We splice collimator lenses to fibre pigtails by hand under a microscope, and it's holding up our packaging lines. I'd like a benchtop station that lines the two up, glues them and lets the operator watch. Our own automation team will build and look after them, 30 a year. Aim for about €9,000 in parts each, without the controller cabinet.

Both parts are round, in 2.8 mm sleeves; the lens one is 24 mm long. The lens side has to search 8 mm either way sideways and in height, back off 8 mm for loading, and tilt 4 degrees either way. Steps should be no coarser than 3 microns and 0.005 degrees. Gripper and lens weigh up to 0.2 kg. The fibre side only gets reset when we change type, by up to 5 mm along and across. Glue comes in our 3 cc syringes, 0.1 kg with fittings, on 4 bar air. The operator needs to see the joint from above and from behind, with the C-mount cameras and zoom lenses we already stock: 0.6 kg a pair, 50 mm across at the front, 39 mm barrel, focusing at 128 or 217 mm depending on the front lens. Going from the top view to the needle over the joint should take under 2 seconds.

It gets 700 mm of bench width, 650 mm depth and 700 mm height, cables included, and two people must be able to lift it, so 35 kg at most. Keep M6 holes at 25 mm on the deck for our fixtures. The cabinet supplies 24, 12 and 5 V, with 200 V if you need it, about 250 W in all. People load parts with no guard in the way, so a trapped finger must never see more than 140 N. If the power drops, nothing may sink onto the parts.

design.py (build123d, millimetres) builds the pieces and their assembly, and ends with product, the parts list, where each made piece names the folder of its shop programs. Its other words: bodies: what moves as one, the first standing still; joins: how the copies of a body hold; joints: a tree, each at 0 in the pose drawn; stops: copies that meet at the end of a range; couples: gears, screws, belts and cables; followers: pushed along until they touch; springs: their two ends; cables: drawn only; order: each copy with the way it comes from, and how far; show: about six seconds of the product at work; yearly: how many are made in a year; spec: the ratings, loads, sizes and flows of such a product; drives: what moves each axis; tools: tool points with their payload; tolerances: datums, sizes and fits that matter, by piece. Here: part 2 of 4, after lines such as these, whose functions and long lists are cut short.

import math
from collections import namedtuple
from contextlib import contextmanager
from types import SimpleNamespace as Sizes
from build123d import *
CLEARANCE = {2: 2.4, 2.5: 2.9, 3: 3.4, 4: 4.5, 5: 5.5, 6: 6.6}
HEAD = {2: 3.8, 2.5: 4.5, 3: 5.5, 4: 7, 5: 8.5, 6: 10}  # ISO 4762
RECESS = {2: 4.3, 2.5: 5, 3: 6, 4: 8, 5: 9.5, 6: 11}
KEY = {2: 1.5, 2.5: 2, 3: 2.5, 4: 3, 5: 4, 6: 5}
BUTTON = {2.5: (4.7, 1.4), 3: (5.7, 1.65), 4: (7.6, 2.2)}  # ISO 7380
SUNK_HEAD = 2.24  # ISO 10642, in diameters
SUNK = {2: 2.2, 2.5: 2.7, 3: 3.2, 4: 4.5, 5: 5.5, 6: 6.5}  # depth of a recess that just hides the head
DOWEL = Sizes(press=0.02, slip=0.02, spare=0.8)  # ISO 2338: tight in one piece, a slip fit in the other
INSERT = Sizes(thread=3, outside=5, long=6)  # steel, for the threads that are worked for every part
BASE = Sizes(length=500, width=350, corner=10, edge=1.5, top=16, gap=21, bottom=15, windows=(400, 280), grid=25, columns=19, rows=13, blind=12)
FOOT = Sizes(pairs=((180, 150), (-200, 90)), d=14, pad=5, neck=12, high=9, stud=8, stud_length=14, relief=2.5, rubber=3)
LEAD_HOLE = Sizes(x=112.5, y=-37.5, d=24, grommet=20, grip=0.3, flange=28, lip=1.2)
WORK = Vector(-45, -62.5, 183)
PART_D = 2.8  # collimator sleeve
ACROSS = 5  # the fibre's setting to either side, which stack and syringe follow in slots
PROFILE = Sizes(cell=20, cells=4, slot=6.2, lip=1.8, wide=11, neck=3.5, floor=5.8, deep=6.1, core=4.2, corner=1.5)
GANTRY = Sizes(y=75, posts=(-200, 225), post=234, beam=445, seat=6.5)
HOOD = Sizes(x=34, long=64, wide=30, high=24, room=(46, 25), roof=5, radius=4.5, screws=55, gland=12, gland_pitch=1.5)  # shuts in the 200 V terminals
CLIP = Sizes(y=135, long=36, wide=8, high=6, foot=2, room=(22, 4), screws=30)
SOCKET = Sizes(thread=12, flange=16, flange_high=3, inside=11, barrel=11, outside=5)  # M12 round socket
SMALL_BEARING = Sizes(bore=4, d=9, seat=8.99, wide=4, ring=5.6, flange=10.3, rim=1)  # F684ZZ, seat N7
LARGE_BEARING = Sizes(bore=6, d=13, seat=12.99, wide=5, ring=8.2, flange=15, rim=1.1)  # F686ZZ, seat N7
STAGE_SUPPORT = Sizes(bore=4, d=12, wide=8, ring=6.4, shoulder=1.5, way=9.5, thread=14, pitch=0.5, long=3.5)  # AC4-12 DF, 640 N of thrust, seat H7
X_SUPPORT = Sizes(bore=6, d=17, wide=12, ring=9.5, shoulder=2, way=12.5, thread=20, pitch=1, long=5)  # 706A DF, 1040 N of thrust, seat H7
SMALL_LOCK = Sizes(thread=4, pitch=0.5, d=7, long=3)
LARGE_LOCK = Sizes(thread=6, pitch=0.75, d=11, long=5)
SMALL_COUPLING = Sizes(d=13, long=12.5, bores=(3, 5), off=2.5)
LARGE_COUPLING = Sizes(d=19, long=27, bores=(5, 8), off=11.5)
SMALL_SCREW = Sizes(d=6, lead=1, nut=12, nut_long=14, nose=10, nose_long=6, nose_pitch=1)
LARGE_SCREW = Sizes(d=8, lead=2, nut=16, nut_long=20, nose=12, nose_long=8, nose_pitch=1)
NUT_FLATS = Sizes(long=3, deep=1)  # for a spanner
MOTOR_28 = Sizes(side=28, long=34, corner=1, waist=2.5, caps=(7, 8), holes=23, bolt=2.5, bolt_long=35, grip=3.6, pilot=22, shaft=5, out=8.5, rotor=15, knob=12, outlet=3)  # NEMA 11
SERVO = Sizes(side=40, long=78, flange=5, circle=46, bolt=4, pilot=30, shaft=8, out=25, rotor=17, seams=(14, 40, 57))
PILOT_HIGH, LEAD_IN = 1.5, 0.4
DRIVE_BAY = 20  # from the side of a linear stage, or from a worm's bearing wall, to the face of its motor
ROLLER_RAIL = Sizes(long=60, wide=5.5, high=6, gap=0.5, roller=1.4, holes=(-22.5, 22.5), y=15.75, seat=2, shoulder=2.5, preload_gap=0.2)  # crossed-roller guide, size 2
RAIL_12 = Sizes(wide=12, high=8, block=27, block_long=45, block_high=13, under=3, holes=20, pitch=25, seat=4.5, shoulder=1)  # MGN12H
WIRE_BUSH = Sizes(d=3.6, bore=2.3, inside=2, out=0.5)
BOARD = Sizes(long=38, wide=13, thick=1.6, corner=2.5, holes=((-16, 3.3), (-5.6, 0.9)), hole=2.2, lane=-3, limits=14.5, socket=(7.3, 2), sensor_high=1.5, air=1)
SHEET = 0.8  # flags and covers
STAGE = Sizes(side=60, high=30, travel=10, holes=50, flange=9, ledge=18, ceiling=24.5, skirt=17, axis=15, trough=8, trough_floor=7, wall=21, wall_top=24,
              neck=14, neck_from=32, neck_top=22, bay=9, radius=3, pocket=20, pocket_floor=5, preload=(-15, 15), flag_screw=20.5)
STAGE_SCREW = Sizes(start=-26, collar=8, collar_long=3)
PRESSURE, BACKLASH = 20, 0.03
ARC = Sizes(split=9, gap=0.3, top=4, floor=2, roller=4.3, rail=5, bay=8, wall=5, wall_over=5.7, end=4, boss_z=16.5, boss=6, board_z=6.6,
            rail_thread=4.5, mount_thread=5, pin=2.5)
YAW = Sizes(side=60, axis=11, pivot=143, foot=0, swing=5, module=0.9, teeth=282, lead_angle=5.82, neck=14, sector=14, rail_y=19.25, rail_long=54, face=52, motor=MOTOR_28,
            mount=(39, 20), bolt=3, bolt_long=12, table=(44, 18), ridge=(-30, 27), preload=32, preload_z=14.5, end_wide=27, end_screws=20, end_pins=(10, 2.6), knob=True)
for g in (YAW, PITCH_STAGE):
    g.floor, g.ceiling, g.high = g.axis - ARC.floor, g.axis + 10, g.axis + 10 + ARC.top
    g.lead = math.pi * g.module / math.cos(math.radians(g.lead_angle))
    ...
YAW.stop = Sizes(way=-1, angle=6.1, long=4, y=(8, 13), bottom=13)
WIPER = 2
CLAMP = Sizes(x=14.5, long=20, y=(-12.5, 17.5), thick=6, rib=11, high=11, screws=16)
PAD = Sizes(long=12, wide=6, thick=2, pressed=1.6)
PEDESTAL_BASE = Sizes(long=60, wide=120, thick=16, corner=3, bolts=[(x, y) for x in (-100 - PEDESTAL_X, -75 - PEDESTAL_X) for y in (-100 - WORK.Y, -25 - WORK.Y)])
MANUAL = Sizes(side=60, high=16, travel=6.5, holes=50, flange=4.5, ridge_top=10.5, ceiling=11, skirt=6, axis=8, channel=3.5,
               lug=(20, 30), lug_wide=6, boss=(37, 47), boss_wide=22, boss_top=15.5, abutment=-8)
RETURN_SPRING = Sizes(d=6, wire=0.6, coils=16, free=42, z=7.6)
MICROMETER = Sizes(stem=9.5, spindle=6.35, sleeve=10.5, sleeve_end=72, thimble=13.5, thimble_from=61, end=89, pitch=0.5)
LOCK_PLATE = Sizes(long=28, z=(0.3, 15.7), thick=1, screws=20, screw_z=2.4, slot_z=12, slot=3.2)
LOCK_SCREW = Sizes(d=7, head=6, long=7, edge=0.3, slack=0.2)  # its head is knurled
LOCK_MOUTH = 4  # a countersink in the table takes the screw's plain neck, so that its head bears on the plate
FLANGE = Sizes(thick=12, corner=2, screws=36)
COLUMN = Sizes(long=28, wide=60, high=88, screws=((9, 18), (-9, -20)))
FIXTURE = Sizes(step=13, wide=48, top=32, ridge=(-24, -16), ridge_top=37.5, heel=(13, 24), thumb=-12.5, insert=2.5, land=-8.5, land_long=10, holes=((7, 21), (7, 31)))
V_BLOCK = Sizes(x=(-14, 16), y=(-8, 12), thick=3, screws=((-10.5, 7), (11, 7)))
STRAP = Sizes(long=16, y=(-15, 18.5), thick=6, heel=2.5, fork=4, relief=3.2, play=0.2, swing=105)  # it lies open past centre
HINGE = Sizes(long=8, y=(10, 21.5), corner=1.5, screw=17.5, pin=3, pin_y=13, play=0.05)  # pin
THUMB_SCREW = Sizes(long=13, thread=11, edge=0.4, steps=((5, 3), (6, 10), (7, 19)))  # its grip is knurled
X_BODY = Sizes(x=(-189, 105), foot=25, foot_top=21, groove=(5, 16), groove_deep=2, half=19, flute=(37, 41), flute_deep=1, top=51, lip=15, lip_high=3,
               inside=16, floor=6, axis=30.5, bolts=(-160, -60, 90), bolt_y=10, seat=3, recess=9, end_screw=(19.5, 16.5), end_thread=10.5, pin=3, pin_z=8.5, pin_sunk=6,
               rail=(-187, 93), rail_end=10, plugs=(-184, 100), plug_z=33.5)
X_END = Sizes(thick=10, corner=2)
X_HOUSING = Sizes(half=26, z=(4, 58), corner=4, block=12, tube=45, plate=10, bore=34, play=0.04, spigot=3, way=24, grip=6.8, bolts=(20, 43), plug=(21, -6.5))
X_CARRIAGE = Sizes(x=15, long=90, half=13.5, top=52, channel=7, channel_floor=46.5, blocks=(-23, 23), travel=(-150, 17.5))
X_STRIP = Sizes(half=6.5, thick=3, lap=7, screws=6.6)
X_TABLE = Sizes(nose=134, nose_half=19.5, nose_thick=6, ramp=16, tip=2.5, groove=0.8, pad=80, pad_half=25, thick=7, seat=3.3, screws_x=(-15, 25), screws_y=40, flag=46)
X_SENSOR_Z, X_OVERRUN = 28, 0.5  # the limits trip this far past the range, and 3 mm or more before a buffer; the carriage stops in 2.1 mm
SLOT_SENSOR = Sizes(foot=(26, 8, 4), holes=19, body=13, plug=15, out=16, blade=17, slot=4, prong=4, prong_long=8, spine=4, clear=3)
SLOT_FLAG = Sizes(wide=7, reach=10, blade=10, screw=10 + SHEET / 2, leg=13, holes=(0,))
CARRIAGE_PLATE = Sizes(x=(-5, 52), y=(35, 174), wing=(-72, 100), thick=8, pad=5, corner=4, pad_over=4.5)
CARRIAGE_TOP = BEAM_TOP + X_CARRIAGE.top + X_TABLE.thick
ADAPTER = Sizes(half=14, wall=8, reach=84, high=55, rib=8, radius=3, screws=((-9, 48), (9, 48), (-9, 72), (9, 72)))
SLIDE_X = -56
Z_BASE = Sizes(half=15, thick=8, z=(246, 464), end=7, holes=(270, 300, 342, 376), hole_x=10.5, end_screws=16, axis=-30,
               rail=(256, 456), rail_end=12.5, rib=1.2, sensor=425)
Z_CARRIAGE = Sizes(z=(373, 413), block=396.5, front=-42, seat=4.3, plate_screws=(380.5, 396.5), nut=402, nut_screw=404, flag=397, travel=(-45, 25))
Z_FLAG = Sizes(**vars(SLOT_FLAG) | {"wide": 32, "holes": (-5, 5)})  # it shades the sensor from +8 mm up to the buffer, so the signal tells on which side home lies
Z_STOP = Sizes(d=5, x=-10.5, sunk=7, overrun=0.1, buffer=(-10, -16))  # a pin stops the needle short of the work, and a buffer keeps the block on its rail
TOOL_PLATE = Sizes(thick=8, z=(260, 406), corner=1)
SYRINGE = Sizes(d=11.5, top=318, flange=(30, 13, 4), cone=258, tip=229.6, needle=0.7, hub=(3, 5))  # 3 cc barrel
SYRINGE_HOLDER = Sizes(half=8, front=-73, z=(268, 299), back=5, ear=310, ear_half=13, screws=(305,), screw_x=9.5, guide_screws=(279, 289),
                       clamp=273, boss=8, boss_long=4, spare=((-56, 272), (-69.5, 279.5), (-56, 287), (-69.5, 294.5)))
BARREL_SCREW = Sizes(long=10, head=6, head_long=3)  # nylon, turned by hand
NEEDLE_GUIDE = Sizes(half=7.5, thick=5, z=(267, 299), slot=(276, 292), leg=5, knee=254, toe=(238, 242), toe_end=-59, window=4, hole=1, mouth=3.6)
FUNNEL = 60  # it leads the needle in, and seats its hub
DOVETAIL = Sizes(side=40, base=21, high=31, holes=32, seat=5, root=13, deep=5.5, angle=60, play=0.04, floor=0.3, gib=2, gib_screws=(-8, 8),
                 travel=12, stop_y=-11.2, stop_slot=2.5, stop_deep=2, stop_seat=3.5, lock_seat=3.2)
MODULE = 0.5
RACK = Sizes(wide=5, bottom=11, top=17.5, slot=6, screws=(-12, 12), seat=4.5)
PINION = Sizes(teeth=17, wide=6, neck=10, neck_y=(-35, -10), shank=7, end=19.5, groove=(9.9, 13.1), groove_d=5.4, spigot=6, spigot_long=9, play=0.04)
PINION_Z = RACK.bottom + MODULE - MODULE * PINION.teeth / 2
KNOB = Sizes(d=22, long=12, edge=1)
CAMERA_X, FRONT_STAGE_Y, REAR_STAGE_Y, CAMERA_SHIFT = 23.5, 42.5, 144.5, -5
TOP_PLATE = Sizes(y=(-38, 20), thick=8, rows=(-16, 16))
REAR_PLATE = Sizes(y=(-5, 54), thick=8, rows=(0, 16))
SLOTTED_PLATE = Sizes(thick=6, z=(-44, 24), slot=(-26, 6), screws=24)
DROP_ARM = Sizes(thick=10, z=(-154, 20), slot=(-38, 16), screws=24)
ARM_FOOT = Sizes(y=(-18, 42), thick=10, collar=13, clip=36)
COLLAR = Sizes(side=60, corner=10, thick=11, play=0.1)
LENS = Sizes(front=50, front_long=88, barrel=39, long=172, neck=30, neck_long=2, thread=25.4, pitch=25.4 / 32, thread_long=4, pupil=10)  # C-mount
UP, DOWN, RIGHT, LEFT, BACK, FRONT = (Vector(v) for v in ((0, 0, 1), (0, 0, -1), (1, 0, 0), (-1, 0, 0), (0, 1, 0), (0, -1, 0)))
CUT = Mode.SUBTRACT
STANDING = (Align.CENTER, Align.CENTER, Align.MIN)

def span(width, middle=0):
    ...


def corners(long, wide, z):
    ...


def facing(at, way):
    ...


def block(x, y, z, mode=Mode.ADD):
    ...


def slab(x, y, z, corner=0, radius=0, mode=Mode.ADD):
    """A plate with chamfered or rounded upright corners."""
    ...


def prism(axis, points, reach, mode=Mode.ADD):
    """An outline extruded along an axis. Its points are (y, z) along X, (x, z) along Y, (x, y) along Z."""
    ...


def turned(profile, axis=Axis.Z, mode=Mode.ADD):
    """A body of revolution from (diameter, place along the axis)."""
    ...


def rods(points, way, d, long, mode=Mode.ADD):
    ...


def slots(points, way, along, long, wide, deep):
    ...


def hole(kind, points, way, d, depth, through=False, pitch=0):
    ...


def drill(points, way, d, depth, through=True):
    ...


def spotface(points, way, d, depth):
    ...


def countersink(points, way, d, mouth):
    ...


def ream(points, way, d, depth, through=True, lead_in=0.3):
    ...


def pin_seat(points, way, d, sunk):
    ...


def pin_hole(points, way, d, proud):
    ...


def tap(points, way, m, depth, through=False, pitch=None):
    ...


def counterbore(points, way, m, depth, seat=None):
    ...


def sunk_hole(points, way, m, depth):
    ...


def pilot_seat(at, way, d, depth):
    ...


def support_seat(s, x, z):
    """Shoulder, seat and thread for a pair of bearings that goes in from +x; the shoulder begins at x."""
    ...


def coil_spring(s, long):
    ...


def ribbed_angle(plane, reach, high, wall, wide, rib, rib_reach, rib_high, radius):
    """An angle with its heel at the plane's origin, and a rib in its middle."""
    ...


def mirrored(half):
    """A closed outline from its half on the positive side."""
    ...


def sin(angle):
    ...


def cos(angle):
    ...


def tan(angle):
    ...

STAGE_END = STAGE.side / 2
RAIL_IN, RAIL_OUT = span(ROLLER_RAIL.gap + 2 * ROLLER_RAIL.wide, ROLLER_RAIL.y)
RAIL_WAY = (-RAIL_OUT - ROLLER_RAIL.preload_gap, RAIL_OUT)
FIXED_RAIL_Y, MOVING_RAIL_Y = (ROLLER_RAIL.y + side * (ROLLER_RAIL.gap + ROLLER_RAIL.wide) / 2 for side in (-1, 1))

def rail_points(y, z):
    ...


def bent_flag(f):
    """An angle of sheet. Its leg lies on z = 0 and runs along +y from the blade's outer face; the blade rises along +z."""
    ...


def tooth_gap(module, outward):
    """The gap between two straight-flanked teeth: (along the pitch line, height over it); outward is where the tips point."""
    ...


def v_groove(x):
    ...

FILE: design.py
def make_holder_clamp():
    c = CLAMP
    with BuildPart() as clamp:
        block(span(c.long), c.y, (0, c.thick))
        block(span(c.rib), c.y, (0, c.high))
        block(span(c.long), span(PAD.wide + 0.5), (0, PART_D / 2 + PAD.pressed), CUT)
        counterbore([(0, y, c.high) for y in span(c.screws)], DOWN, 3, c.high, c.high - c.thick)
    return clamp.part


def make_clamp_pad():
    with BuildPart() as pad:
        slab(span(PAD.long), span(PAD.wide), (0, PAD.thick), radius=1)
    return pad.part


# ======== Pedestal. Its stages: x along the travel, the micrometer at +x, the lock on either side
COLUMN_TOP = PEDESTAL_BASE.thick + 2 * MANUAL.high + FLANGE.thick + COLUMN.high
GROOVE_Z = WORK.Z - COLUMN_TOP
STRAP_Z = GROOVE_Z + PART_D / 2 + PAD.pressed
HINGE_AT = Vector(0, HINGE.pin_y, STRAP.thick / 2)
HINGE.high = round(HINGE_AT.Z + (HINGE.pin_y - STRAP.fork) * sin(STRAP.swing) + STRAP.thick / 2 * cos(STRAP.swing), 1)
SPRING_LONG = MANUAL.lug[0] - MANUAL.abutment


def make_pedestal_base():
    p = PEDESTAL_BASE
    with BuildPart() as base:
        slab(span(p.long), span(p.wide), (0, p.thick), corner=p.corner)
        counterbore([(x, y, p.thick) for x, y in p.bolts], DOWN, 6, p.thick, p.thick - 5.5)
        tap(corners(MANUAL.holes, MANUAL.holes, p.thick), DOWN, 3, 7.5)
    return base.part


def make_manual_base():
    m, half = MANUAL, MANUAL.side / 2
    with BuildPart() as base:
        with BuildSketch():
            Rectangle(m.side, m.side)
        extrude(amount=m.flange)
        block(span(m.side), span(2 * RAIL_IN), (0, m.ridge_top))
        block((m.abutment, half), span(2 * m.channel), (m.flange, m.high), CUT)
        block((m.abutment, m.abutment + 5), span(2 * RAIL_IN), (m.flange, m.high), CUT)
        block((half, m.boss[1]), span(m.boss_wide), (0, m.flange))
        block(m.boss, span(m.boss_wide), (0, m.boss_top))
        sunk_hole(corners(m.holes, m.holes, m.flange), DOWN, 3, m.flange)
        tap(rail_points(FIXED_RAIL_Y, m.flange), DOWN, 2, m.flange, through=True)
        ream([(m.boss[1], 0, m.axis)], LEFT, MICROMETER.stem, m.boss[1] - m.boss[0] + 1, through=False)
        tap([(sum(m.boss) / 2, m.boss_wide / 2, m.axis)], FRONT, 3, (m.boss_wide - MICROMETER.stem) / 2 + 0.3, through=True)
        for out in (BACK, FRONT):
            tap([out * half + (x, 0, LOCK_PLATE.screw_z) for x in span(LOCK_PLATE.screws)], -out, 2, 5)
    return base.part


def make_manual_table():
    m, half = MANUAL, MANUAL.side / 2 - 0.1
    with BuildPart() as table:
        block(span(m.side), span(2 * half), (m.skirt, m.high))
        block(span(m.side), RAIL_WAY, (m.skirt, m.ceiling), CUT)
        block(m.lug, span(m.lug_wide), (m.flange + 0.5, m.ceiling))
        tap(corners(m.holes, m.holes, m.high), DOWN, 3, m.high - m.skirt, through=True)
        counterbore(rail_points(MOVING_RAIL_Y, m.high), DOWN, 3, m.high - m.ceiling)
        tap([(x, -half, m.ceiling - ROLLER_RAIL.high / 2 + 0.5) for x in STAGE.preload], BACK, 3, half + RAIL_WAY[0], through=True)
        for out in (BACK, FRONT):
            mouth = [out * half + UP * LOCK_PLATE.slot_z]
            tap(mouth, -out, 3, LOCK_SCREW.long - 0.2)
            countersink(mouth, -out, 3, LOCK_MOUTH)
    return table.part


def make_lock_plate():
    p = LOCK_PLATE
    with BuildPart() as plate:
        slab(span(p.long), p.z, (0, p.thick), radius=1.5)
        slots([(0, p.slot_z, 0)], UP, RIGHT, 2 * MANUAL.travel - (p.slot - 3), p.slot, p.thick)
        drill([(x, p.screw_z, 0) for x in span(p.screws)], UP, BOARD.hole, p.thick)
    return plate.part


def make_lock_screw():
    s = LOCK_SCREW
    with BuildPart() as screw:
        turned([(0, -s.long), (2.4, -s.long), (3, 0.3 - s.long), (3, 0), (s.d, 0), (s.d, s.head - s.edge), (s.d - 2 * s.edge, s.head), (0, s.head)])
    return screw.part


def make_return_spring():
    return coil_spring(RETURN_SPRING, SPRING_LONG)


def make_pedestal_flange():
    with BuildPart() as flange:
        slab(span(MANUAL.side), span(MANUAL.side), (0, FLANGE.thick), corner=FLANGE.corner)
        counterbore(corners(MANUAL.holes, MANUAL.holes, FLANGE.thick), DOWN, 3, FLANGE.thick, FLANGE.thick / 2)
        counterbore([(0, y, 0) for y in span(FLANGE.screws)], UP, 4, FLANGE.thick)
    return flange.part


def make_column():
    c = COLUMN
    with BuildPart() as column:
        with BuildSketch():
            Rectangle(c.long, c.wide)
        extrude(amount=c.high)
        tap([(0, y, 0) for y in span(FLANGE.screws)], UP, 4, 10)
        tap([(x, y, c.high) for x, y in c.screws], DOWN, 3, 8.5)
    return column.part


def make_fixture_block():
    f, long = FIXTURE, span(COLUMN.long)
    with BuildPart() as fixture:
        block(long, span(COLUMN.wide), (0, f.step))
        block(long, span(f.wide), (0, f.top))
        block(long, f.ridge, (0, f.ridge_top))
        block(span(HINGE.long), f.heel, (0, STRAP_Z))
        block(span(f.land_long), (f.ridge[1] - 1, f.land), (0, STRAP_Z))
        counterbore([(x, y, f.ridge_top) for x, y in COLUMN.screws], DOWN, 3, f.ridge_top, f.ridge_top - f.step)
        tap([(0, f.thumb, STRAP_Z)], DOWN, INSERT.outside, f.insert + INSERT.long + 1.5)
        tap([(0, HINGE.screw, STRAP_Z)], DOWN, 3, 6)
        tap([(x, y, f.top) for x, y in V_BLOCK.screws], DOWN, 2, 5)
        tap([(x, f.ridge[0], z) for x, z in f.holes], BACK, 2.5, 5)
    return fixture.part


def make_v_block():
    v = V_BLOCK
    with BuildPart() as insert:
        block(v.x, v.y, (-v.thick, 0))
        v_groove(v.x)
        drill([(x, y, 0) for x, y in v.screws], DOWN, CLEARANCE[2], v.thick)
    return insert.part


def make_strap():
    s, fork = STRAP, span(HINGE.long + STRAP.play)
    with BuildPart() as strap:
        block(span(s.long), s.y, (0, s.thick))
        fillet(strap.edges().filter_by(Axis.X).group_by(Axis.Y)[-1], s.heel)
        slots([(0, s.y[0], s.thick)], DOWN, BACK, 2 * (FIXTURE.thumb - s.y[0]), CLEARANCE[3], s.thick)
        block(fork, (s.fork, s.y[1]), (0, s.thick), CUT)
        rods([(x, s.fork + s.relief / 2, 0) for x in fork], UP, s.relief, s.thick, CUT)
        drill([HINGE_AT + RIGHT * s.long / 2], LEFT, HINGE.pin + HINGE.play, s.long)
    return strap.part


def make_hinge_block():
    """Stands in the strap's fork; the fork's root rests on its top when the strap lies open."""
    h = HINGE
    with BuildPart() as hinge:
        prism("X", [(h.y[0], 0), (h.y[1], 0), (h.y[1], h.high), (h.y[0] + h.corner, h.high), (h.y[0], h.high - h.corner)], span(h.long))
        counterbore([(0, h.screw, h.high)], DOWN, 3, h.high)
        ream([HINGE_AT + RIGHT * h.long / 2], LEFT, h.pin - DOWEL.press, h.long)
    return hinge.part


def make_thumb_screw():
    s = THUMB_SCREW
    (neck, a), (collar, b), (grip, top) = s.steps
    with BuildPart() as screw:
        turned([(0, -s.long), (2.4, -s.long), (3, 0.3 - s.long), (3, 0), (neck, 0), (neck, a), (collar, a), (collar, b), (grip, b), (grip, top - s.edge), (grip - 2 * s.edge, top), (0, top)])
    return screw.part


# ======== Gantry X module
X_WALL = X_BODY.x[1] + X_HOUSING.block
X_FACE = X_WALL + X_HOUSING.tube + X_HOUSING.plate
X_BLOCK_TOP = X_BODY.floor + RAIL_12.block_high
X_BLOCK_SCREWS = [(X_CARRIAGE.x + at + x, y) for at in X_CARRIAGE.blocks for x, y, _ in corners(RAIL_12.holes, RAIL_12.holes, 0)]
X_BODY_BOLTS = [(x, y) for x in X_BODY.bolts for y in span(2 * X_BODY.bolt_y)]
X_END_SCREWS = [(y, X_BODY.end_screw[1]) for y in span(2 * X_BODY.end_screw[0])]
X_PINS = [(X_BODY.x[1], y, X_BODY.pin_z) for y, _ in X_END_SCREWS]
X_TIE_BOLTS = [(y, X_BODY.axis + z) for y, z, _ in corners(*X_HOUSING.bolts, 0)]
X_SENSORS = [X_CARRIAGE.x + X_TABLE.flag + SLOT_SENSOR.prong_long / 2 + end + math.copysign(SLOT_FLAG.wide / 2 + X_OVERRUN, end) for end in X_CARRIAGE.travel]
SERVO_SCREWS = [(side * SERVO.circle / 2 * cos(45), X_BODY.axis - side * SERVO.circle / 2 * sin(45)) for side in (-1, 1)]
PLATE_SCREWS = [(x, y) for x in X_TABLE.screws_x for y in span(X_TABLE.screws_y)]
STRIP_SCREWS = [Vector(X_BODY.x[0] - X_STRIP.lap / 2, y, X_BODY.top) for y in span(X_STRIP.screws)]
STRIP_Z = X_BODY.top - X_STRIP.thick


def rail_holes(slide):
    start, end = slide.rail
    return [start + slide.rail_end + k * RAIL_12.pitch for k in range(int((end - start - slide.rail_end) // RAIL_12.pitch) + 1)]


def x_body_outline():
    b = X_BODY
    groove, flute = b.foot - b.groove_deep, b.half - b.flute_deep
    half = [(b.foot, 0), (b.foot, b.groove[0]), (groove, b.groove[0]), (groove, b.groove[1]), (b.foot, b.groove[1]), (b.foot, b.foot_top), (b.half, b.foot_top),
            (b.half, b.flute[0]), (flute, b.flute[0]), (flute, b.flute[1]), (b.half, b.flute[1]), (b.half, b.top - 2), (b.half - 2, b.top),
            (b.lip, b.top), (b.lip, b.top - b.lip_high), (b.inside, b.top - b.lip_high - 2), (b.inside, b.floor + RAIL_12.shoulder)]
    return mirrored(half)


def make_x_body():
    """An extrusion with milled ends, and a milled seat whose front edge lines up the rail."""
    b, bolts = X_BODY, [(x, y, X_BODY.floor + RAIL_12.shoulder) for x, y in X_BODY_BOLTS]
    with BuildPart() as body:
        prism("X", x_body_outline(), b.x)
        block(b.x, (-RAIL_12.wide / 2, RAIL_12.wide / 2 + 1), (b.floor, b.axis), CUT)
        drill(bolts, DOWN, CLEARANCE[4], b.floor + RAIL_12.shoulder)
        spotface(bolts, DOWN, b.recess, b.seat + RAIL_12.shoulder)
        tap([(x, 0, b.floor) for x in rail_holes(b)], DOWN, 3, b.floor, through=True)
        for x, way in zip(b.x, (RIGHT, LEFT)):
            tap([(x, y, z) for y, z in X_END_SCREWS], way, 3, b.end_thread)
        pin_seat(X_PINS, LEFT, b.pin, b.pin_sunk)
        tap([(x + dx, b.half, X_SENSOR_Z) for x in X_SENSORS for dx in span(SLOT_SENSOR.holes)], FRONT, 2.5, b.half - b.inside, through=True)
        tap([(x, -b.half, b.plug_z) for x in b.plugs], BACK, 3, b.half - b.inside, through=True)
    return body.part


def make_x_end_plate():
    b, x = X_BODY, (X_BODY.x[0] - X_END.thick, X_BODY.x[0])
    with BuildPart() as plate:
        prism("X", mirrored([(b.foot, 0), (b.foot, b.foot_top), (b.half, b.foot_top), (b.half, b.top - X_END.corner), (b.half - X_END.corner, b.top)]), x)
        block(x, span(2 * X_STRIP.half + 1), (STRIP_Z, b.top), CUT)
        counterbore([(x[0], y, z) for y, z in X_END_SCREWS], RIGHT, 3, X_END.thick)
        ream([(x[1], 0, b.axis)], LEFT, LARGE_BEARING.seat, X_END.thick)
        tap([p + DOWN * X_STRIP.thick for p in STRIP_SCREWS], DOWN, 2.5, 6)
    return plate.part


def housing_section(x):
    h = X_HOUSING
    prism("X", mirrored([(h.half - 2, h.z[0]), (h.half, h.z[0] + 2), (h.half, h.z[1] - h.corner), (h.half - h.corner, h.z[1])]), x)


def housing_spigot(x, way, long):
    """Centres a piece in the bore of the coupling housing."""
    d = X_HOUSING.bore - X_HOUSING.play
    rods([(x, 0, X_BODY.axis)], way, d, long - LEAD_IN)
    with Locations(facing(Vector(x, 0, X_BODY.axis) + way * (long - LEAD_IN), way)):
        Cone(d / 2, d / 2 - LEAD_IN, LEAD_IN, align=STANDING)


def make_x_bearing_block():
    x, h, s = (X_BODY.x[1], X_WALL), X_HOUSING, X_SUPPORT
    with BuildPart() as bearing_block:
        housing_section(x)
        housing_spigot(x[1], RIGHT, s.shoulder + s.wide + s.long - h.block)
        slots([(x[0], 0, STRIP_Z + X_STRIP.thick / 2)], RIGHT, BACK, 2 * X_STRIP.half, X_STRIP.thick + 0.2, 3)
        support_seat(s, x[0], X_BODY.axis)
        counterbore([(x[1], y, z) for y, z in X_END_SCREWS], LEFT, 3, h.block, h.block - h.grip)
        pin_hole(X_PINS, RIGHT, X_BODY.pin, 4)
        tap([(x[1], y, z) for y, z in X_TIE_BOLTS], LEFT, 4, 8.2)
    return bearing_block.part


X_PLUG = (X_WALL + X_HOUSING.plug[0], -X_HOUSING.half, X_BODY.axis + X_HOUSING.plug[1])  # the key reaches the coupling's clamp through it


def make_x_coupling_housing():
    h = X_HOUSING
    with BuildPart() as housing:
        housing_section((X_WALL, X_WALL + h.tube))
        spotface([(X_WALL, 0, X_BODY.axis)], RIGHT, h.bore, h.tube)
        drill([(X_WALL, y, z) for y, z in X_TIE_BOLTS], RIGHT, CLEARANCE[4], h.tube)
        tap([X_PLUG], BACK, 4, h.half - h.bore / 2 + 2.5, through=True)
    return housing.part


def make_x_motor_plate():
    h, middle, pilot = X_HOUSING, [(X_FACE, 0, X_BODY.axis)], SERVO.pilot + 0.02
    with BuildPart() as plate:
        housing_section((X_FACE - h.plate, X_FACE))
        housing_spigot(X_FACE - h.plate, LEFT, h.spigot)
        spotface(middle, LEFT, h.way, h.plate + h.spigot)
        hole("bore", middle, LEFT, pilot, h.spigot)
        countersink(middle, LEFT, pilot, pilot + 2 * LEAD_IN)
        counterbore([(X_FACE, y, z) for y, z in X_TIE_BOLTS], LEFT, 4, h.plate, 7)
        tap([(X_FACE, y, z) for y, z in SERVO_SCREWS], LEFT, SERVO.bolt, h.plate, through=True)
    return plate.part


def make_x_carriage():
    c, x = X_CARRIAGE, span(X_CARRIAGE.long, X_CARRIAGE.x)
    with BuildPart() as carriage:
        block(x, span(2 * c.half), (X_BLOCK_TOP, c.top))
        block(x, span(2 * c.channel), (c.channel_floor, c.top), CUT)
        drill([(x[1], 0, X_BODY.axis)], LEFT, LARGE_SCREW.d + 2, c.long)
        tap([(x[1], 0, X_BODY.axis)], LEFT, LARGE_SCREW.nose, LARGE_SCREW.nose_long + 2, pitch=LARGE_SCREW.nose_pitch)
        drill([(x, y, c.top) for x, y in X_BLOCK_SCREWS], DOWN, CLEARANCE[3], c.top - X_BLOCK_TOP)
    return carriage.part


def make_x_cover_strip():
    with BuildPart() as strip:
        block((X_BODY.x[0] - X_STRIP.lap, X_BODY.x[1] + 2.5), span(2 * X_STRIP.half), (STRIP_Z, X_BODY.top))
        drill(STRIP_SCREWS, DOWN, CLEARANCE[2.5], X_STRIP.thick)
    return strip.part


def make_x_table():
    t, c = X_TABLE, X_CARRIAGE
    with BuildPart() as table:
        slab(span(t.nose, c.x), span(2 * t.nose_half), (c.top, c.top + t.nose_thick), corner=2)
        for side in (-1, 1):
            end, top = c.x + side * t.nose / 2, c.top + t.nose_thick
            prism("Y", [(end, c.top + t.tip), (end, top), (end - side * t.ramp, top)], span(2 * t.nose_half), CUT)
        slab(span(t.pad, c.x), span(2 * t.pad_half), (c.top, c.top + t.thick), corner=2)
        block(span(t.nose, c.x), span(2 * c.channel), (c.top, c.top + t.groove), CUT)
        counterbore([(x, y, c.top + t.thick) for x, y in X_BLOCK_SCREWS], DOWN, 3, t.thick, t.seat)
        tap([(x, y, c.top + t.thick) for x, y in PLATE_SCREWS], DOWN, 4, t.thick, through=True)
        tap([(c.x + t.flag, t.nose_half, c.top + t.nose_thick / 2)], FRONT, 2.5, 5.5)
    return table.part


def make_slot_flag():
    return bent_flag(SLOT_FLAG)


def make_carriage_plate():
    p, side = CARRIAGE_PLATE, DOVETAIL.side
    with BuildPart() as plate:
        with BuildSketch() as outline:
            Polygon((p.wing[0], p.y[0]), (p.x[1], p.y[0]), (p.x[1], p.y[1]), (p.x[0], p.y[1]), (p.x[0], p.wing[1]), (p.wing[0], p.wing[1]), align=None)
            inner = outline.vertices().sort_by_distance((p.x[0], p.wing[1], 0))[0]
            chamfer([v for v in outline.vertices() if v != inner], p.corner)
            fillet(inner, 2 * p.corner)
        extrude(amount=p.thick)
        block((p.x[0] + p.corner, CAMERA_X + side / 2 + p.pad_over), span(side, FRONT_STAGE_Y), (p.thick, p.thick + p.pad))
        block(span(side, CAMERA_X), span(side, REAR_STAGE_Y), (p.thick, p.thick + p.pad))
        for x, y in PLATE_SCREWS:
            top = p.thick + p.pad * (x > 0 > y)
            counterbore([(x, GANTRY.y + y, top)], DOWN, 4, top, top - 3.5)
        for y in (FRONT_STAGE_Y, REAR_STAGE_Y):
            tap([(CAMERA_X + dx, y + dy, z) for dx, dy, z in corners(DOVETAIL.holes, DOVETAIL.holes, p.thick + p.pad)], DOWN, 3, p.pad + 1)
        tap([(SLIDE_X + x, y, p.thick) for x, y in ADAPTER.screws], DOWN, 4, p.thick, through=True)
        tap([(p.x[0], y, p.thick / 2) for y in span(CLIP.screws, CLIP.y)], RIGHT, 3, 5.5)
    return plate.part


ADAPTER_Z = CARRIAGE_TOP + CARRIAGE_PLATE.thick
SLIDE_BOLTS = [(x, z) for z in Z_BASE.holes[2:] for x in span(2 * Z_BASE.hole_x)]


def make_slide_adapter():
    a = ADAPTER
    with BuildPart() as adapter:
        ribbed_angle(Plane.YZ, a.reach, a.high, a.wall, 2 * Z_BASE.half, a.rib, a.reach - a.wall, a.high - a.wall, a.radius)
        slots([(x, y, a.wall) for x, y in a.screws], DOWN, BACK, 2 * ACROSS, CLEARANCE[4], a.wall)
        tap([(x, 0, z - ADAPTER_Z) for x, z in SLIDE_BOLTS], BACK, 3, a.wall + 1, through=True)
    return adapter.part


# ======== Gantry Z slide and its tool
Z_ENDS = (Z_BASE.z[0] + Z_BASE.end / 2, Z_BASE.z[1] - Z_BASE.end / 2)
Z_BLOCK_TOP = -Z_BASE.thick - RAIL_12.block_high
Z_BLOCK_SCREWS = [(x, Z_CARRIAGE.block + z) for x, z, _ in corners(RAIL_12.holes, RAIL_12.holes, 0)]
TOOL_SCREWS = [(x, z) for z in Z_CARRIAGE.plate_screws for x in span(RAIL_12.holes)]
TOOL_FACE = Z_CARRIAGE.front - TOOL_PLATE.thick
HOLDER_SCREWS = [(x, z) for z in SYRINGE_HOLDER.screws for x in span(2 * SYRINGE_HOLDER.screw_x)]
Z_STOP_AT = (Z_STOP.x, -Z_BASE.thick, Z_CARRIAGE.z[0] + Z_CARRIAGE.travel[0] - Z_STOP.overrun - Z_STOP.d / 2)
HUB_SEAT = NEEDLE_GUIDE.toe[1] - (NEEDLE_GUIDE.mouth - SYRINGE.hub[0]) / 2 / tan(FUNNEL / 2)


def make_z_base():
    b = Z_BASE
    with BuildPart() as base:
        block(span(2 * b.half), (-b.thick, 0), b.z)
        block((-RAIL_12.wide / 2 - b.rib, -RAIL_12.wide / 2), (-b.thick - RAIL_12.shoulder, -b.thick), b.rail)
        ream([Z_STOP_AT], BACK, Z_STOP.d - DOWEL.press, b.thick, lead_in=0)
        counterbore([(x, -b.thick, z) for z in b.holes for x in span(2 * b.hole_x)], BACK, 3, b.thick)
        tap([(0, -b.thick, z) for z in rail_holes(b)], BACK, 3, b.thick, through=True)
        counterbore([(x, 0, z) for z in Z_ENDS for x in span(b.end_screws)], FRONT, 2.5, b.thick)
        tap([(-b.half, -b.thick / 2, z) for z in span(SLOT_SENSOR.holes, b.sensor)], RIGHT, 2.5, 5.5)
    return base.part


def z_end_plate(z, half, front):
    b = Z_BASE
    prism("Z", mirrored([(half, -b.thick), (half, front + 2), (half - 2, front)]), span(b.end, z))
    tap([(x, -b.thick, z) for x in span(b.end_screws)], FRONT, 2.5, 5.6)


def make_z_motor_plate():
    b, m = Z_BASE, MOTOR_28
    with BuildPart() as plate:
        z_end_plate(Z_ENDS[1], b.half, b.axis - m.side / 2)
        pilot_seat((0, b.axis, b.z[1]), DOWN, m.pilot + 0.1, PILOT_HIGH + 0.5)
        drill([(0, b.axis, b.z[1])], DOWN, SMALL_SCREW.nut + 1, b.end)
        tap([(x, b.axis + y, z) for x, y, z in corners(m.holes, m.holes, b.z[1])], DOWN, m.bolt, b.end, through=True)
    return plate.part


def make_z_end_plate():
    b = Z_BASE
    with BuildPart() as plate:
        z_end_plate(Z_ENDS[0], b.half, Z_CARRIAGE.front + 1)
        ream([(0, b.axis, b.z[0] + b.end)], DOWN, SMALL_BEARING.seat, b.end)
    return plate.part


def make_z_carriage():
    """The nut's flats stand clear of its top, and a set screw locks the nut once it is tight."""
    c, z, s = Z_CARRIAGE, Z_CARRIAGE.z, SMALL_SCREW
    with BuildPart() as carriage:
        block(span(2 * Z_BASE.half), (c.front, Z_BLOCK_TOP), z)
        drill([(0, Z_BASE.axis, z[1])], DOWN, s.d + 1.5, z[1] - z[0])
        spotface([(0, Z_BASE.axis, z[1])], DOWN, s.nut + 0.5, z[1] - c.nut)
        tap([(0, Z_BASE.axis, c.nut)], DOWN, s.nose, s.nose_long + 2, pitch=s.nose_pitch)
        tap([(0, c.front, c.nut_screw)], BACK, 3, Z_BASE.axis - s.nut / 2 - c.front, through=True)
        counterbore([(x, c.front, at) for x, at in Z_BLOCK_SCREWS], BACK, 3, Z_BLOCK_TOP - c.front, c.seat)
        tap([(x, c.front, at) for x, at in TOOL_SCREWS], BACK, 3, 7)
        tap([(-Z_BASE.half, Z_BLOCK_TOP - Z_FLAG.blade, c.flag + at) for at in Z_FLAG.holes], RIGHT, 2.5, 5.2)
    return carriage.part


def make_z_flag():
    return bent_flag(Z_FLAG)


def make_tool_plate():
    with BuildPart() as plate:
        block(span(2 * Z_BASE.half), (TOOL_FACE, Z_CARRIAGE.front), TOOL_PLATE.z)
        counterbore([(x, TOOL_FACE, z) for x, z in TOOL_SCREWS], BACK, 3, TOOL_PLATE.thick)
        tap([(x, TOOL_FACE, z) for x, z in HOLDER_SCREWS], BACK, 3, TOOL_PLATE.thick, through=True)
    return plate.part


def make_syringe_holder():
    h = SYRINGE_HOLDER
    with BuildPart() as holder:
        block(span(2 * h.half), (h.front, TOOL_FACE), h.z)
        block(span(2 * h.ear_half), (TOOL_FACE - h.back, TOOL_FACE), (h.z[1], h.ear))
        block(span(2 * h.half), (TOOL_FACE - h.back, TOOL_FACE), (h.z[0], h.ear))
        rods([(-h.half, WORK.Y, h.clamp)], LEFT, h.boss, h.boss_long)
        drill([(0, WORK.Y, h.z[1])], DOWN, SYRINGE.d + 0.2, h.z[1] - h.z[0])
        drill([(x, TOOL_FACE - h.back, z) for x, z in HOLDER_SCREWS], BACK, CLEARANCE[3], h.back)
        tap([(-h.half - h.boss_long, WORK.Y, h.clamp)], RIGHT, 3, h.half + h.boss_long - SYRINGE.d / 2 + 0.2, through=True)
        tap([(h.half, y, z) for y, z in h.spare], LEFT, 2, 2.5)
        tap([(0, h.front, z) for z in h.guide_screws], BACK, 3, WORK.Y - SYRINGE.d / 2 - h.front + 0.2, through=True)
    return holder.part


GUIDE_BACK = SYRINGE_HOLDER.front


def make_needle_guide():
    n, front = NEEDLE_GUIDE, GUIDE_BACK - NEEDLE_GUIDE.thick
    with BuildPart() as guide:
        block(span(2 * n.half), (front, GUIDE_BACK), n.z)
        prism("X", [(front, n.z[0]), (front, n.knee), (WORK.Y - n.thick, n.toe[0]), (n.toe_end, n.toe[0]), (n.toe_end, n.toe[1]), (WORK.Y - n.thick + 2.5, n.toe[1]),
                    (GUIDE_BACK, n.knee + 0.5), (GUIDE_BACK, n.z[0])], span(2 * n.leg))
        slots([(0, front, sum(n.slot) / 2)], BACK, UP, n.slot[1] - n.slot[0], CLEARANCE[3], n.thick)
        slots([(0, front, sum(n.slot) / 2)], BACK, UP, n.slot[1] - n.slot[0], RECESS[3], SUNK[3])
        slots([(0, front, (n.z[0] + n.toe[1]) / 2 + 1)], BACK, UP, n.z[0] - n.toe[1] - 2 * n.window, n.window, WORK.Y - front - 3)
        drill([(0, WORK.Y, n.toe[0])], UP, n.hole, n.toe[1] - n.toe[0])
        hole("funnel", [(0, WORK.Y, n.toe[1])], DOWN, n.mouth, (n.mouth - n.hole) / 2 / tan(FUNNEL / 2))
    return guide.part


# ======== Camera adjusters: x along the travel, the knob at -y, the gib and its lock at +y
DOVETAIL_FLOOR = DOVETAIL.base - DOVETAIL.deep - DOVETAIL.floor
GIB_Z = DOVETAIL.base - DOVETAIL.deep / 2
RETAINER = (DOVETAIL.side / 2, sum(PINION.groove) / 2, PINION_Z)

def flank(z):
    """Half the width of the table's dovetail at that height."""
    return DOVETAIL.root / 2 + (DOVETAIL.base - z) / tan(DOVETAIL.angle)


GIB_SEAT = flank(GIB_Z) + DOVETAIL.gib - 0.75
LOCK_SEAT = GIB_SEAT + 0.5
GIB_SECTION = [(flank(z) + out, z) for z, out in ((DOVETAIL_FLOOR + 0.2, 0), (DOVETAIL_FLOOR + 0.2, DOVETAIL.gib), (DOVETAIL.base - 0.3, DOVETAIL.gib), (DOVETAIL.base - 0.3, 0))]
GROOVE_SIDES = (-DOVETAIL.play, DOVETAIL.gib + 0.2)


def make_dovetail_base():
    d, (near, far) = DOVETAIL, GROOVE_SIDES
    with BuildPart() as base:
        with BuildSketch():
            Rectangle(d.side, d.side)
        extrude(amount=d.base)
        prism("X", [(near - flank(DOVETAIL_FLOOR), DOVETAIL_FLOOR), (far + flank(DOVETAIL_FLOOR), DOVETAIL_FLOOR), (far + flank(d.base), d.base), (near - flank(d.base), d.base)], span(d.side), CUT)
        block(span(d.side), span(RACK.slot), (RACK.bottom - 0.5, d.base), CUT)
        slots([(0, d.stop_y, d.base)], DOWN, RIGHT, 2 * d.travel - (d.stop_slot - 2), d.stop_slot, d.stop_deep)
        counterbore(corners(d.holes, d.holes, d.base), DOWN, 3, d.base, d.seat)
        ream([(0, -d.side / 2, PINION_Z)], BACK, PINION.shank, d.side, lead_in=0)
        ream([(0, -d.side / 2, PINION_Z)], BACK, PINION.neck, d.side / 2 + PINION.wide / 2 + 1, through=False)
        tap([(x, d.side / 2, GIB_Z) for x in d.gib_screws], FRONT, 2, d.side / 2 - flank(GIB_Z + 1) - far, through=True)
        tap([(0, d.side / 2, GIB_Z)], FRONT, 3, d.side / 2 - flank(GIB_Z + 1.5) - far, through=True)
        drill([RETAINER], LEFT, CLEARANCE[3], d.side / 4, through=False)
        tap([Vector(RETAINER) + LEFT * d.side / 4], LEFT, 3, d.side / 4 - PINION.shank / 2 + 0.4, through=True)
    return base.part


def make_dovetail_table():
    d, under = DOVETAIL, DOVETAIL.base + DOVETAIL.play
    with BuildPart() as table:
        block(span(d.side), span(d.side), (under, d.high))
        prism("X", mirrored([(flank(z), z) for z in (d.base - d.deep, under)]), span(d.side))
        block(span(d.side), span(RACK.wide + 0.1), (0, RACK.top), CUT)
        tap(corners(d.holes, d.holes, d.high) + [(0, y, d.high) for y in span(d.holes)], DOWN, 3, d.high - under, through=True)
        counterbore([(x, 0, d.high) for x in RACK.screws], DOWN, 2, d.high - RACK.top, RACK.seat)
        spotface([(0, d.stop_y, d.high)], DOWN, RECESS[2], d.stop_seat)
        tap([(0, d.stop_y, d.high - d.stop_seat)], DOWN, 2, d.high - d.stop_seat - under, through=True)
    return table.part


def make_gib():
    with BuildPart() as gib:
        prism("X", GIB_SECTION, span(DOVETAIL.side))
        spotface([(x, GIB_SEAT + DOVETAIL.gib, GIB_Z) for x in DOVETAIL.gib_screws], FRONT, 2.5, DOVETAIL.gib)
        spotface([(0, LOCK_SEAT + DOVETAIL.gib, GIB_Z)], FRONT, DOVETAIL.lock_seat, DOVETAIL.gib)
    return gib.part


def rack_blank():
    block(span(DOVETAIL.side), span(RACK.wide), (RACK.bottom, RACK.top))
    tap([(x, 0, RACK.top) for x in RACK.screws], DOWN, 2, 3.6)


RACK_PITCH = math.pi * MODULE
RACK_GAPS = 2 * round(DOVETAIL.side / 2 / RACK_PITCH) + 1


def make_rack():
    with BuildPart() as rack:
        rack_blank()
        with BuildSketch(Plane.XZ):
            with Locations(*[(k * RACK_PITCH, RACK.bottom + MODULE) for k in range(-(RACK_GAPS // 2), RACK_GAPS // 2 + 1)]):
                Polygon(*tooth_gap(MODULE, -1), align=None)
        extrude(amount=RACK.wide, both=True, mode=CUT)
    return rack.part


def pinion_profile():
    p, tip = PINION, MODULE * (PINION.teeth + 2)
    neck, shank, start = p.neck - p.play, p.shank - p.play, p.neck_y[0] - p.spigot_long
    return [(p.spigot - 0.6, start), (p.spigot - 0.02, start + 0.3), (p.spigot - 0.02, p.neck_y[0]), (neck, p.neck_y[0]), (neck, p.neck_y[1]), (shank, p.neck_y[1]),
            (shank, -p.wide / 2), (tip, -p.wide / 2), (tip, p.wide / 2), (shank, p.wide / 2), (shank, p.groove[0]), (p.groove_d, p.groove[0]),
            (p.groove_d, p.groove[1]), (shank, p.groove[1]), (shank, p.end - 0.4), (shank - 0.8, p.end)]


def make_pinion():
    profile, pitch_r = pinion_profile(), MODULE * PINION.teeth / 2
    base_r, root_r = pitch_r * cos(PRESSURE), pitch_r - 1.25 * MODULE

    def side(r, sign):
        roll = math.acos(min(base_r / r, 1))
        half = math.pi / 2 / PINION.teeth + BACKLASH / 2 / pitch_r - (tan(PRESSURE) - math.radians(PRESSURE)) + math.tan(roll) - roll
        return r * math.cos(half), sign * r * math.sin(half)

    radii = [base_r, (base_r + pitch_r) / 2, pitch_r, pitch_r + 0.6 * MODULE, pitch_r + 1.2 * MODULE]
    with BuildSketch() as gap:
        with BuildLine():
            for sign in (1, -1):
                Spline(*[side(r, sign) for r in radii])
            Polyline(side(base_r, 1), side(root_r, 1), side(root_r, -1), side(base_r, -1))
            Line(side(radii[-1], 1), side(radii[-1], -1))
        make_face()
    with BuildPart() as pinion:
        turned([(0, profile[0][1])] + profile + [(0, profile[-1][1])], Axis.Y)
        with BuildSketch(Plane.XZ):
            with PolarLocations(0, PINION.teeth, start_angle=-90):
                add(gap.sketch)
        extrude(amount=PINION.wide / 2, both=True, mode=CUT)
    return pinion.part


def make_knob():
    k = KNOB
    with BuildPart() as knob:
        with BuildSketch():
            Circle(k.d / 2)
        extrude(amount=k.long)
        chamfer(knob.edges().filter_by(GeomType.CIRCLE), k.edge)
        spotface([(0, 0, 0)], UP, PINION.spigot, PINION.spigot_long + 0.5)
        tap([(k.d / 2, 0, PINION.spigot_long / 2)], LEFT, 3, (k.d - PINION.spigot) / 2 + 0.5, through=True)
    return knob.part


def link_plate(p):
    """Lies on a table, and carries an upright stage on the end that overhangs."""
    end, way = (p.y[0], BACK) if -p.y[0] > p.y[1] else (p.y[1], FRONT)
    with BuildPart() as plate:
        block(span(DOVETAIL.side), p.y, (0, p.thick))
        counterbore([(x, y, p.thick) for x in span(DOVETAIL.holes) for y in p.rows], DOWN, 3, p.thick)
        tap([(x, end, p.thick / 2) for x in span(DOVETAIL.holes)], way, 3, 10)
    return plate.part


def make_top_link_plate():
    return link_plate(TOP_PLATE)


def make_rear_link_plate():
    return link_plate(REAR_PLATE)


COLLAR_ON_PLATE = SLOTTED_PLATE.z[1] - COLLAR.thick / 2


def slotted_bar(p):
    block(span(DOVETAIL.side), (0, p.thick), p.z)
    slots([(x, 0, sum(p.slot) / 2) for x in span(DOVETAIL.holes)], BACK, UP, p.slot[1] - p.slot[0], CLEARANCE[3], p.thick)


def make_slotted_plate():
    p = SLOTTED_PLATE
    with BuildPart() as plate:
        slotted_bar(p)
        counterbore([(x, p.thick, COLLAR_ON_PLATE) for x in span(p.screws)], FRONT, 3, p.thick)
    return plate.part


def make_drop_arm():
    p = DROP_ARM
    with BuildPart() as arm:
        slotted_bar(p)
        tap([(x, p.thick / 2, p.z[0]) for x in span(p.screws)], UP, 4, 9)
    return arm.part


ARM_FOOT_COLLAR = ARM_FOOT.collar + COLLAR.thick / 2


def make_arm_foot():
    f = ARM_FOOT
    with BuildPart() as foot:
        block(span(DOVETAIL.side), f.y, (0, f.thick))
        counterbore([(x, DROP_ARM.thick / 2, 0) for x in span(DROP_ARM.screws)], UP, 4, f.thick)
        counterbore([(x, ARM_FOOT_COLLAR, f.thick) for x in span(SLOTTED_PLATE.screws)], DOWN, 3, f.thick)
        for out in (LEFT, RIGHT):
            tap([out * DOVETAIL.side / 2 + (0, f.clip, f.thick / 2)], -out, 3, 6)
    return foot.part


COLLAR_CLAMPS = (LEFT, RIGHT, FRONT)


def make_lens_collar():
    c = COLLAR
    with BuildPart() as collar:
        slab(span(c.side), span(c.side), (0, c.thick), corner=c.corner)
        pilot_seat((0, 0, 0), UP, LENS.barrel + c.play, c.thick)
        tap([(x, c.side / 2, c.thick / 2) for x in span(SLOTTED_PLATE.screws)], FRONT, 3, 7)
        for out in COLLAR_CLAMPS:
            tap([out * c.side / 2 + UP * c.thick / 2], -out, 4, (c.side - LENS.barrel) / 2 + 0.2, through=True)
    return collar.part


# ======== Bought parts, to their outer sizes
def hex_socket(top, across, deep):
    with BuildSketch(Plane.XY.offset(top)) as socket:
        RegularPolygon(across / 2, 6, major_radius=False)
    extrude(socket.sketch, -deep, mode=CUT)


def make_screw(m, long):
    with BuildPart() as screw:
        turned([(0, -long), (0.76 * m, -long), (m, 0.12 * m - long), (m, 0), (HEAD[m], 0), (HEAD[m], 0.9 * m), (HEAD[m] - 0.16 * m, m), (0, m)])
        hex_socket(m, KEY[m], 0.55 * m)
    return screw.part


def make_button_screw(m, long):
    d, high = BUTTON[m]
    with BuildPart() as screw:
        turned([(0, -long), (0.76 * m, -long), (m, 0.12 * m - long), (m, 0), (d, 0), (d, 0.15 * high), (0.91 * d, 0.4 * high), (0.7 * d, 0.78 * high), (0.45 * d, high), (0, high)])
        hex_socket(high, 0.62 * m, 0.6 * high)
    return screw.part


def make_countersunk_screw(m, long):
    with BuildPart() as screw:
        turned([(0, -long), (0.8 * m, -long), (m, 0.1 * m - long), (m, (1 - SUNK_HEAD) * m / 2), (SUNK_HEAD * m, 0), (0, 0)])
        hex_socket(0, 0.65 * m, 0.44 * m)
    return screw.part


def make_set_screw(m, long):
    with BuildPart() as screw:
        turned([(0, -long), (0.76 * m, -long), (m, 0.12 * m - long), (m, 0), (0, 0)])
        hex_socket(0, m / 2, min(0.65 * m, 0.39 * long))
    return screw.part


def make_t_nut():
    p = PROFILE
    with BuildPart() as nut:
        prism("X", mirrored([(p.slot / 2 - 0.2, -0.4), (p.slot / 2 - 0.2, -p.lip), (p.wide / 2 - 0.6, -p.lip), (p.wide / 2 - 0.6, -p.neck), (p.floor / 2 + 0.5, -5)]), span(10))
        rods([(0, 0, 0)], DOWN, 4, p.deep, CUT)
    return nut.part


def make_rubber_pad(d):
    with BuildPart() as pad:
        turned([(0, 0), (d, 0), (0.84 * d, -FOOT.rubber), (0, -FOOT.rubber)])
    return pad.part


def make_grommet():
    h = LEAD_HOLE
    with BuildPart() as grommet:
        turned([(h.grommet, -BASE.top + 1), (h.d - 1, -BASE.top + 1), (h.d + h.grip, -BASE.top + 2), (h.d + h.grip, 0), (h.flange, 0), (h.flange - 1, h.lip), (h.grommet + 1, h.lip), (h.grommet, 0)])
    return grommet.part


def make_wire_bush():
    b = WIRE_BUSH
    with BuildPart() as bush:
        turned([(b.bore, -b.inside), (b.d, -b.inside), (b.d, b.out), (b.bore, b.out)])
    return bush.part


def make_cable_clip():
    c = CLIP
    with BuildPart() as clip:
        block(span(c.wide), span(c.long), (0, c.foot))
        block(span(c.wide), span(c.screws - HEAD[3] - 0.2), (0, c.high))
        block(span(c.wide), span(c.room[0]), (0, c.room[1]), CUT)
        rods([(0, y, 0) for y in span(c.screws)], UP, CLEARANCE[3], c.foot, CUT)
    return clip.part


def make_earth_lug():
    with BuildPart() as lug:
        rods([(0, 0, 0)], UP, 8, SHEET)
        block(span(3), (0, 8), (0, SHEET))
        rods([(0, 7, 2)], BACK, 4, 7)
        rods([(0, 0, 0)], UP, 4.3, SHEET, CUT)
    return lug.part


def make_dowel(d, long):
    with BuildPart() as pin:
        rods([(0, 0, 0)], UP, d, long)
        chamfer(pin.edges().filter_by(GeomType.CIRCLE), 0.1 * d)
    return pin.part


def make_ring(bore, d, long):
    with BuildPart() as ring:
        turned([(bore, 0), (d, 0), (d, long), (bore, long)])
    return ring.part


def make_barrel_screw():
    s = BARREL_SCREW
    with BuildPart() as screw:
        turned([(0, -s.long), (2.6, -s.long), (3, 0.2 - s.long), (3, 0), (s.head, 0), (s.head, s.head_long), (0, s.head_long)])
    return screw.part


def make_power_gland():
    d, bore = HOOD.gland, 6.5
    with BuildPart() as gland:
        turned([(bore, -8), (d, -8), (d, 5.5), (16.8, 5.5), (16.8, 16), (d, 22), (bore, 22)])
        with BuildSketch():
            RegularPolygon(7.5, 6, major_radius=False)
            Circle(bore / 2, mode=CUT)
        extrude(amount=3.5)
    return gland.part


def make_socket():
    s = SOCKET
    with BuildPart() as socket:
        rods([(0, 0, 0)], DOWN, s.thread, s.inside)
        with BuildSketch():
            RegularPolygon(s.flange / 2, 6)
        extrude(amount=s.flange_high)
        rods([(0, 0, s.flange_high)], UP, s.barrel, s.outside)
        rods([(0, 0, s.flange_high + s.outside)], DOWN, s.barrel - 3, s.outside, CUT)
    return socket.part


def make_bearing_outer(b):
    """Flanged; the flange's back lies on z = 0, and the ring reaches down into its seat."""
    top, bottom, lip = b.rim, b.rim - b.wide, b.ring + 0.3
    with BuildPart() as ring:
        turned([(lip, bottom + 0.3), (b.d - 1, bottom + 0.3), (b.d - 1, bottom), (b.d - 0.4, bottom), (b.d, bottom + 0.2), (b.d, 0), (b.flange, 0), (b.flange, top),
                (b.d - 0.5, top), (b.d - 0.5, top - 0.3), (lip, top - 0.3)])
    return ring.part


def make_bearing_inner(b):
    with BuildPart() as ring:
        turned([(b.bore, b.rim - b.wide), (b.ring, b.rim - b.wide), (b.ring, b.rim), (b.bore, b.rim)])
    return ring.part


def make_support_outer(s):
    lip = s.ring + 0.3
    with BuildPart() as rings:
        turned([(lip, 0.3), (s.way - 0.5, 0.3), (s.way - 0.5, 0), (s.d - 0.6, 0), (s.d, 0.3), (s.d, s.wide - 0.3), (s.d - 0.6, s.wide), (s.way - 0.5, s.wide),
                (s.way - 0.5, s.wide - 0.3), (lip, s.wide - 0.3)])
    return rings.part


def make_bearing_ring(s):
    """Threaded outside, with two holes for a pin spanner."""
    with BuildPart() as ring:
        turned([(s.way, 0), (s.thread - 2 * s.pitch, 0), (s.thread, s.pitch), (s.thread, s.long), (s.way, s.long)])
        rods([(x, 0, s.long) for x in span((s.way + s.thread - s.pitch) / 2)], DOWN, s.bore / 4, s.long / 2, CUT)
    return ring.part


def make_lock_nut(n):
    with BuildPart() as nut:
        turned([(n.thread, 0), (n.d - 1.5, 0), (n.d - 1.5, 0.5), (n.d, 0.5), (n.d, n.long), (n.thread, n.long)])
        block(span(n.d), span(n.d - 1), (0, n.long), Mode.INTERSECT)
    return nut.part


def make_coupling(c):
    half, waist = c.long / 2 - 0.25, c.d - 2
    with BuildPart() as coupling:
        turned([(c.bores[0], 0), (c.d, 0), (c.d, 0.38 * c.long), (waist, 0.38 * c.long), (waist, 0.62 * c.long), (c.d, 0.62 * c.long), (c.d, c.long),
                (c.bores[1], c.long), (c.bores[1], half), (c.bores[0], half)])
    return coupling.part


def make_ball_nut(s):
    """Its shoulder lies on z = 0, with the threaded nose above."""
    with BuildPart() as nut:
        turned([(s.d + 0.1, -s.nut_long), (s.nut, -s.nut_long), (s.nut, 0), (s.nose, 0), (s.nose, s.nose_long), (s.d + 0.1, s.nose_long)])
        for side in (-1, 1):
            block((side * (s.nut / 2 - NUT_FLATS.deep), side * s.nut), span(s.nut), (-s.nut_long, NUT_FLATS.long - s.nut_long), CUT)
    return nut.part


def screw_end(d, s, lock, coupling, wall, end):
    """The driven end of a ball screw, from its shoulder at the pair of bearings."""
    shoulder = wall + s.shoulder
    thread_end = shoulder + s.wide + lock.long + 0.5
    return [(d, shoulder), (s.bore, shoulder), (s.bore, thread_end), (coupling.bores[0], thread_end), (coupling.bores[0], end), (0, end)]


def make_stage_ball_screw():
    s, d = STAGE_SCREW, SMALL_SCREW.d
    with BuildPart() as screw:
        turned([(0, s.start), (s.collar, s.start), (s.collar, s.start + s.collar_long), (d, s.start + s.collar_long)]
               + screw_end(d, STAGE_SUPPORT, SMALL_LOCK, SMALL_COUPLING, STAGE.wall, STAGE_END + DRIVE_BAY / 2), Axis.X)
    return screw.part


X_COUPLING_AT = X_FACE - LARGE_COUPLING.off - LARGE_COUPLING.long


def make_x_ball_screw():
    b, d, (left, right) = LARGE_BEARING, LARGE_SCREW.d, X_BODY.x
    with BuildPart() as screw:
        turned([(0, left - b.wide), (b.bore, left - b.wide), (b.bore, left + b.rim + 0.5), (d, left + b.rim + 0.5)]
               + screw_end(d, X_SUPPORT, LARGE_LOCK, LARGE_COUPLING, right, X_COUPLING_AT + 12), Axis.X)
    return screw.part


def rotor_room(m):
    rods([(0, 0, -m.long * 0.2)], DOWN, m.rotor + 0.4, m.long * 0.6, CUT)


def rotor_core(m):
    rods([(0, 0, -m.long * 0.2 - 0.2)], DOWN, m.rotor, m.long * 0.6 - 0.4)


def make_stepper(m, shaft=None, plain=False):
    """The face lies on z = 0, the shaft points up, and the wires leave at +x."""
    side = span(m.side)
    with BuildPart() as case:
        slab(side, side, (-m.long, 0), corner=m.waist)
        if not plain:
            slab(side, side, (-m.caps[0], 0), corner=m.corner)
            slab(side, side, (-m.long, m.caps[1] - m.long), corner=m.corner)
            if m.outlet:
                block((0, m.side / 2 + m.outlet), span(12), (1 - m.long, 11 - m.long))
        rods([(0, 0, 0)], UP, m.pilot, PILOT_HIGH)
        rods([(0, 0, PILOT_HIGH)], DOWN, (shaft or m.shaft) + 0.2, m.long + PILOT_HIGH - 3 * plain, CUT)
        rotor_room(m)
        rods(corners(m.holes, m.holes, 0), DOWN, m.bolt + 0.2, m.long, CUT)
        rods(corners(m.holes, m.holes, m.grip - m.bolt_long), DOWN, RECESS[m.bolt], m.long, CUT)
    return case.part


def make_stepper_rotor(m):
    with BuildPart() as rotor:
        rods([(0, 0, m.out)], DOWN, m.shaft, m.out + m.long + 1)
        rotor_core(m)
        rods([(0, 0, -m.long - 0.5)], DOWN, m.knob, 4.5)
    return rotor.part


def make_z_screw():
    m, b, reach = MOTOR_28, SMALL_BEARING, Z_BASE.z[1] - Z_BASE.z[0] - Z_BASE.end
    with BuildPart() as screw:
        turned([(0, 4 - m.long), (SMALL_SCREW.d, 4 - m.long), (SMALL_SCREW.d, reach - b.rim - 0.5), (b.bore, reach - b.rim - 0.5), (b.bore, reach + b.wide), (0, reach + b.wide)])
        rotor_core(m)
    return screw.part


def make_servo():
    m, side = SERVO, span(SERVO.side)
    ears = [(-side * m.circle / 2 * cos(45), side * m.circle / 2 * sin(45), 0) for side in (-1, 1)]
    with BuildPart() as case:
        slab(side, side, (-m.long, 0), corner=3)
        rods([(0, 0, 0)], UP, m.pilot, 2.5)
        for x, y, _ in ears:
            slab(span(16, x * 1.24), span(16, y * 1.24), (-m.long, -m.flange), radius=3.5, mode=CUT)
        rods(ears, DOWN, CLEARANCE[m.bolt], m.flange, CUT)
        for at in m.seams:
            with BuildSketch(Plane.XY.offset(-at)):
                Rectangle(m.side + 2, m.side + 2)
                RectangleRounded(m.side - 0.8, m.side - 0.8, 6, mode=CUT)
            extrude(amount=0.6, mode=CUT)
        for at in (m.seams[1] - 8, m.seams[2] + 9):
            block(span(16), (-m.side / 2 - 9, 0), span(16, -at))
        rods([(0, 9, -m.long)], UP, 13, 0.6, CUT)
        rods([(-x * 0.92, y * 0.92, -m.long) for x, y, _ in ears], UP, 4.5, 1.5, CUT)
        rods([(0, 0, 2.5)], DOWN, m.shaft + 0.2, m.long * 0.9, CUT)
        rotor_room(m)
    return case.part


def make_servo_rotor():
    with BuildPart() as rotor:
        rods([(0, 0, SERVO.out)], DOWN, SERVO.shaft, SERVO.out + SERVO.long * 0.85)
        rotor_core(SERVO)
    return rotor.part


def diamond(u, v, half):
    return [(u - half, v), (u, v - half), (u + half, v), (u, v + half)]


def make_roller_rail(moving):
    """One of a pair; the rollers run along x through the origin, and are drawn with the fixed rail."""
    r, side = ROLLER_RAIL, 1 if moving else -1
    y, z = side * (r.gap + r.wide) / 2, span(r.high, side * r.gap / 2)
    holes = [(x, y, z[1]) for x in r.holes]
    with BuildPart() as rail:
        block(span(r.long), span(r.wide, y), z)
        prism("X", diamond(0, 0, r.roller + 0.06 * moving), span(r.long), CUT if moving else Mode.ADD)
        rods(holes, DOWN, 3 if moving else 2.4, r.high, CUT)
        if not moving:
            rods(holes, DOWN, 4.2, r.seat, CUT)
    return rail.part


def arc_rollers(g, half, mode):
    reach = math.degrees(math.asin((g.rail_long / 2 + (3 if mode == CUT else -0.3)) / g.roller_r))
    pivot = Axis((0, 0, g.pivot), BACK)
    with BuildSketch(Plane.YZ) as section:
        Polygon(*diamond(0, g.pivot - g.roller_r, half), align=None)
    revolve(section.sketch.rotate(pivot, -reach), pivot, 2 * reach, mode=mode)


def make_arc_rail(g, moving):
    """One of a curved pair; the rollers run on an arc about the pivot, over the origin. Both are tapped from their backs, clear of the rollers."""
    y, r = (1 if moving else -1) * (ROLLER_RAIL.gap + ARC.rail) / 2, ROLLER_RAIL.roller
    holes = [x - g.foot for x in g.rail_screws]
    top = g.pivot - math.sqrt(g.roller_r ** 2 - g.rail_long ** 2 / 4) + 2
    with BuildPart() as rail:
        block(span(g.rail_long), span(ARC.rail, y), (g.floor, g.ceiling if moving else top))
        if moving:
            rods([(0, -ARC.rail, g.pivot)], BACK, 2 * (g.roller_r + 2.5), 3 * ARC.rail, Mode.INTERSECT)
            arc_rollers(g, r + 0.06, CUT)
            rods([(x, y, g.ceiling) for x in holes], DOWN, 2, ARC.rail_thread, CUT)
        else:
            arc_rollers(g, r, Mode.ADD)
            rods([(x, y, g.floor) for x in holes], UP, 2, ARC.rail_thread, CUT)
    return rail.part


def make_guide_wiper():
    with BuildPart() as wiper:
        block(span(WIPER), (ROLLER_RAIL.gap / 2 + 1.3, ROLLER_RAIL.gap / 2 + ARC.rail), (YAW.ceiling - 6.5, YAW.ceiling))
    return wiper.part


def make_profile_rail(slide):
    r, long, screws = RAIL_12, slide.rail, rail_holes(slide)
    with BuildPart() as rail:
        prism("X", mirrored([(r.wide / 2, 0), (r.wide / 2, 4.5), (r.wide / 2 - 1, 5.5), (r.wide / 2, 6.5), (r.wide / 2, r.high)]), long)
        rods([(x, 0, r.high) for x in screws], DOWN, 3.5, r.high, CUT)
        rods([(x, 0, r.high) for x in screws], DOWN, 6, r.seat, CUT)
    return rail.part
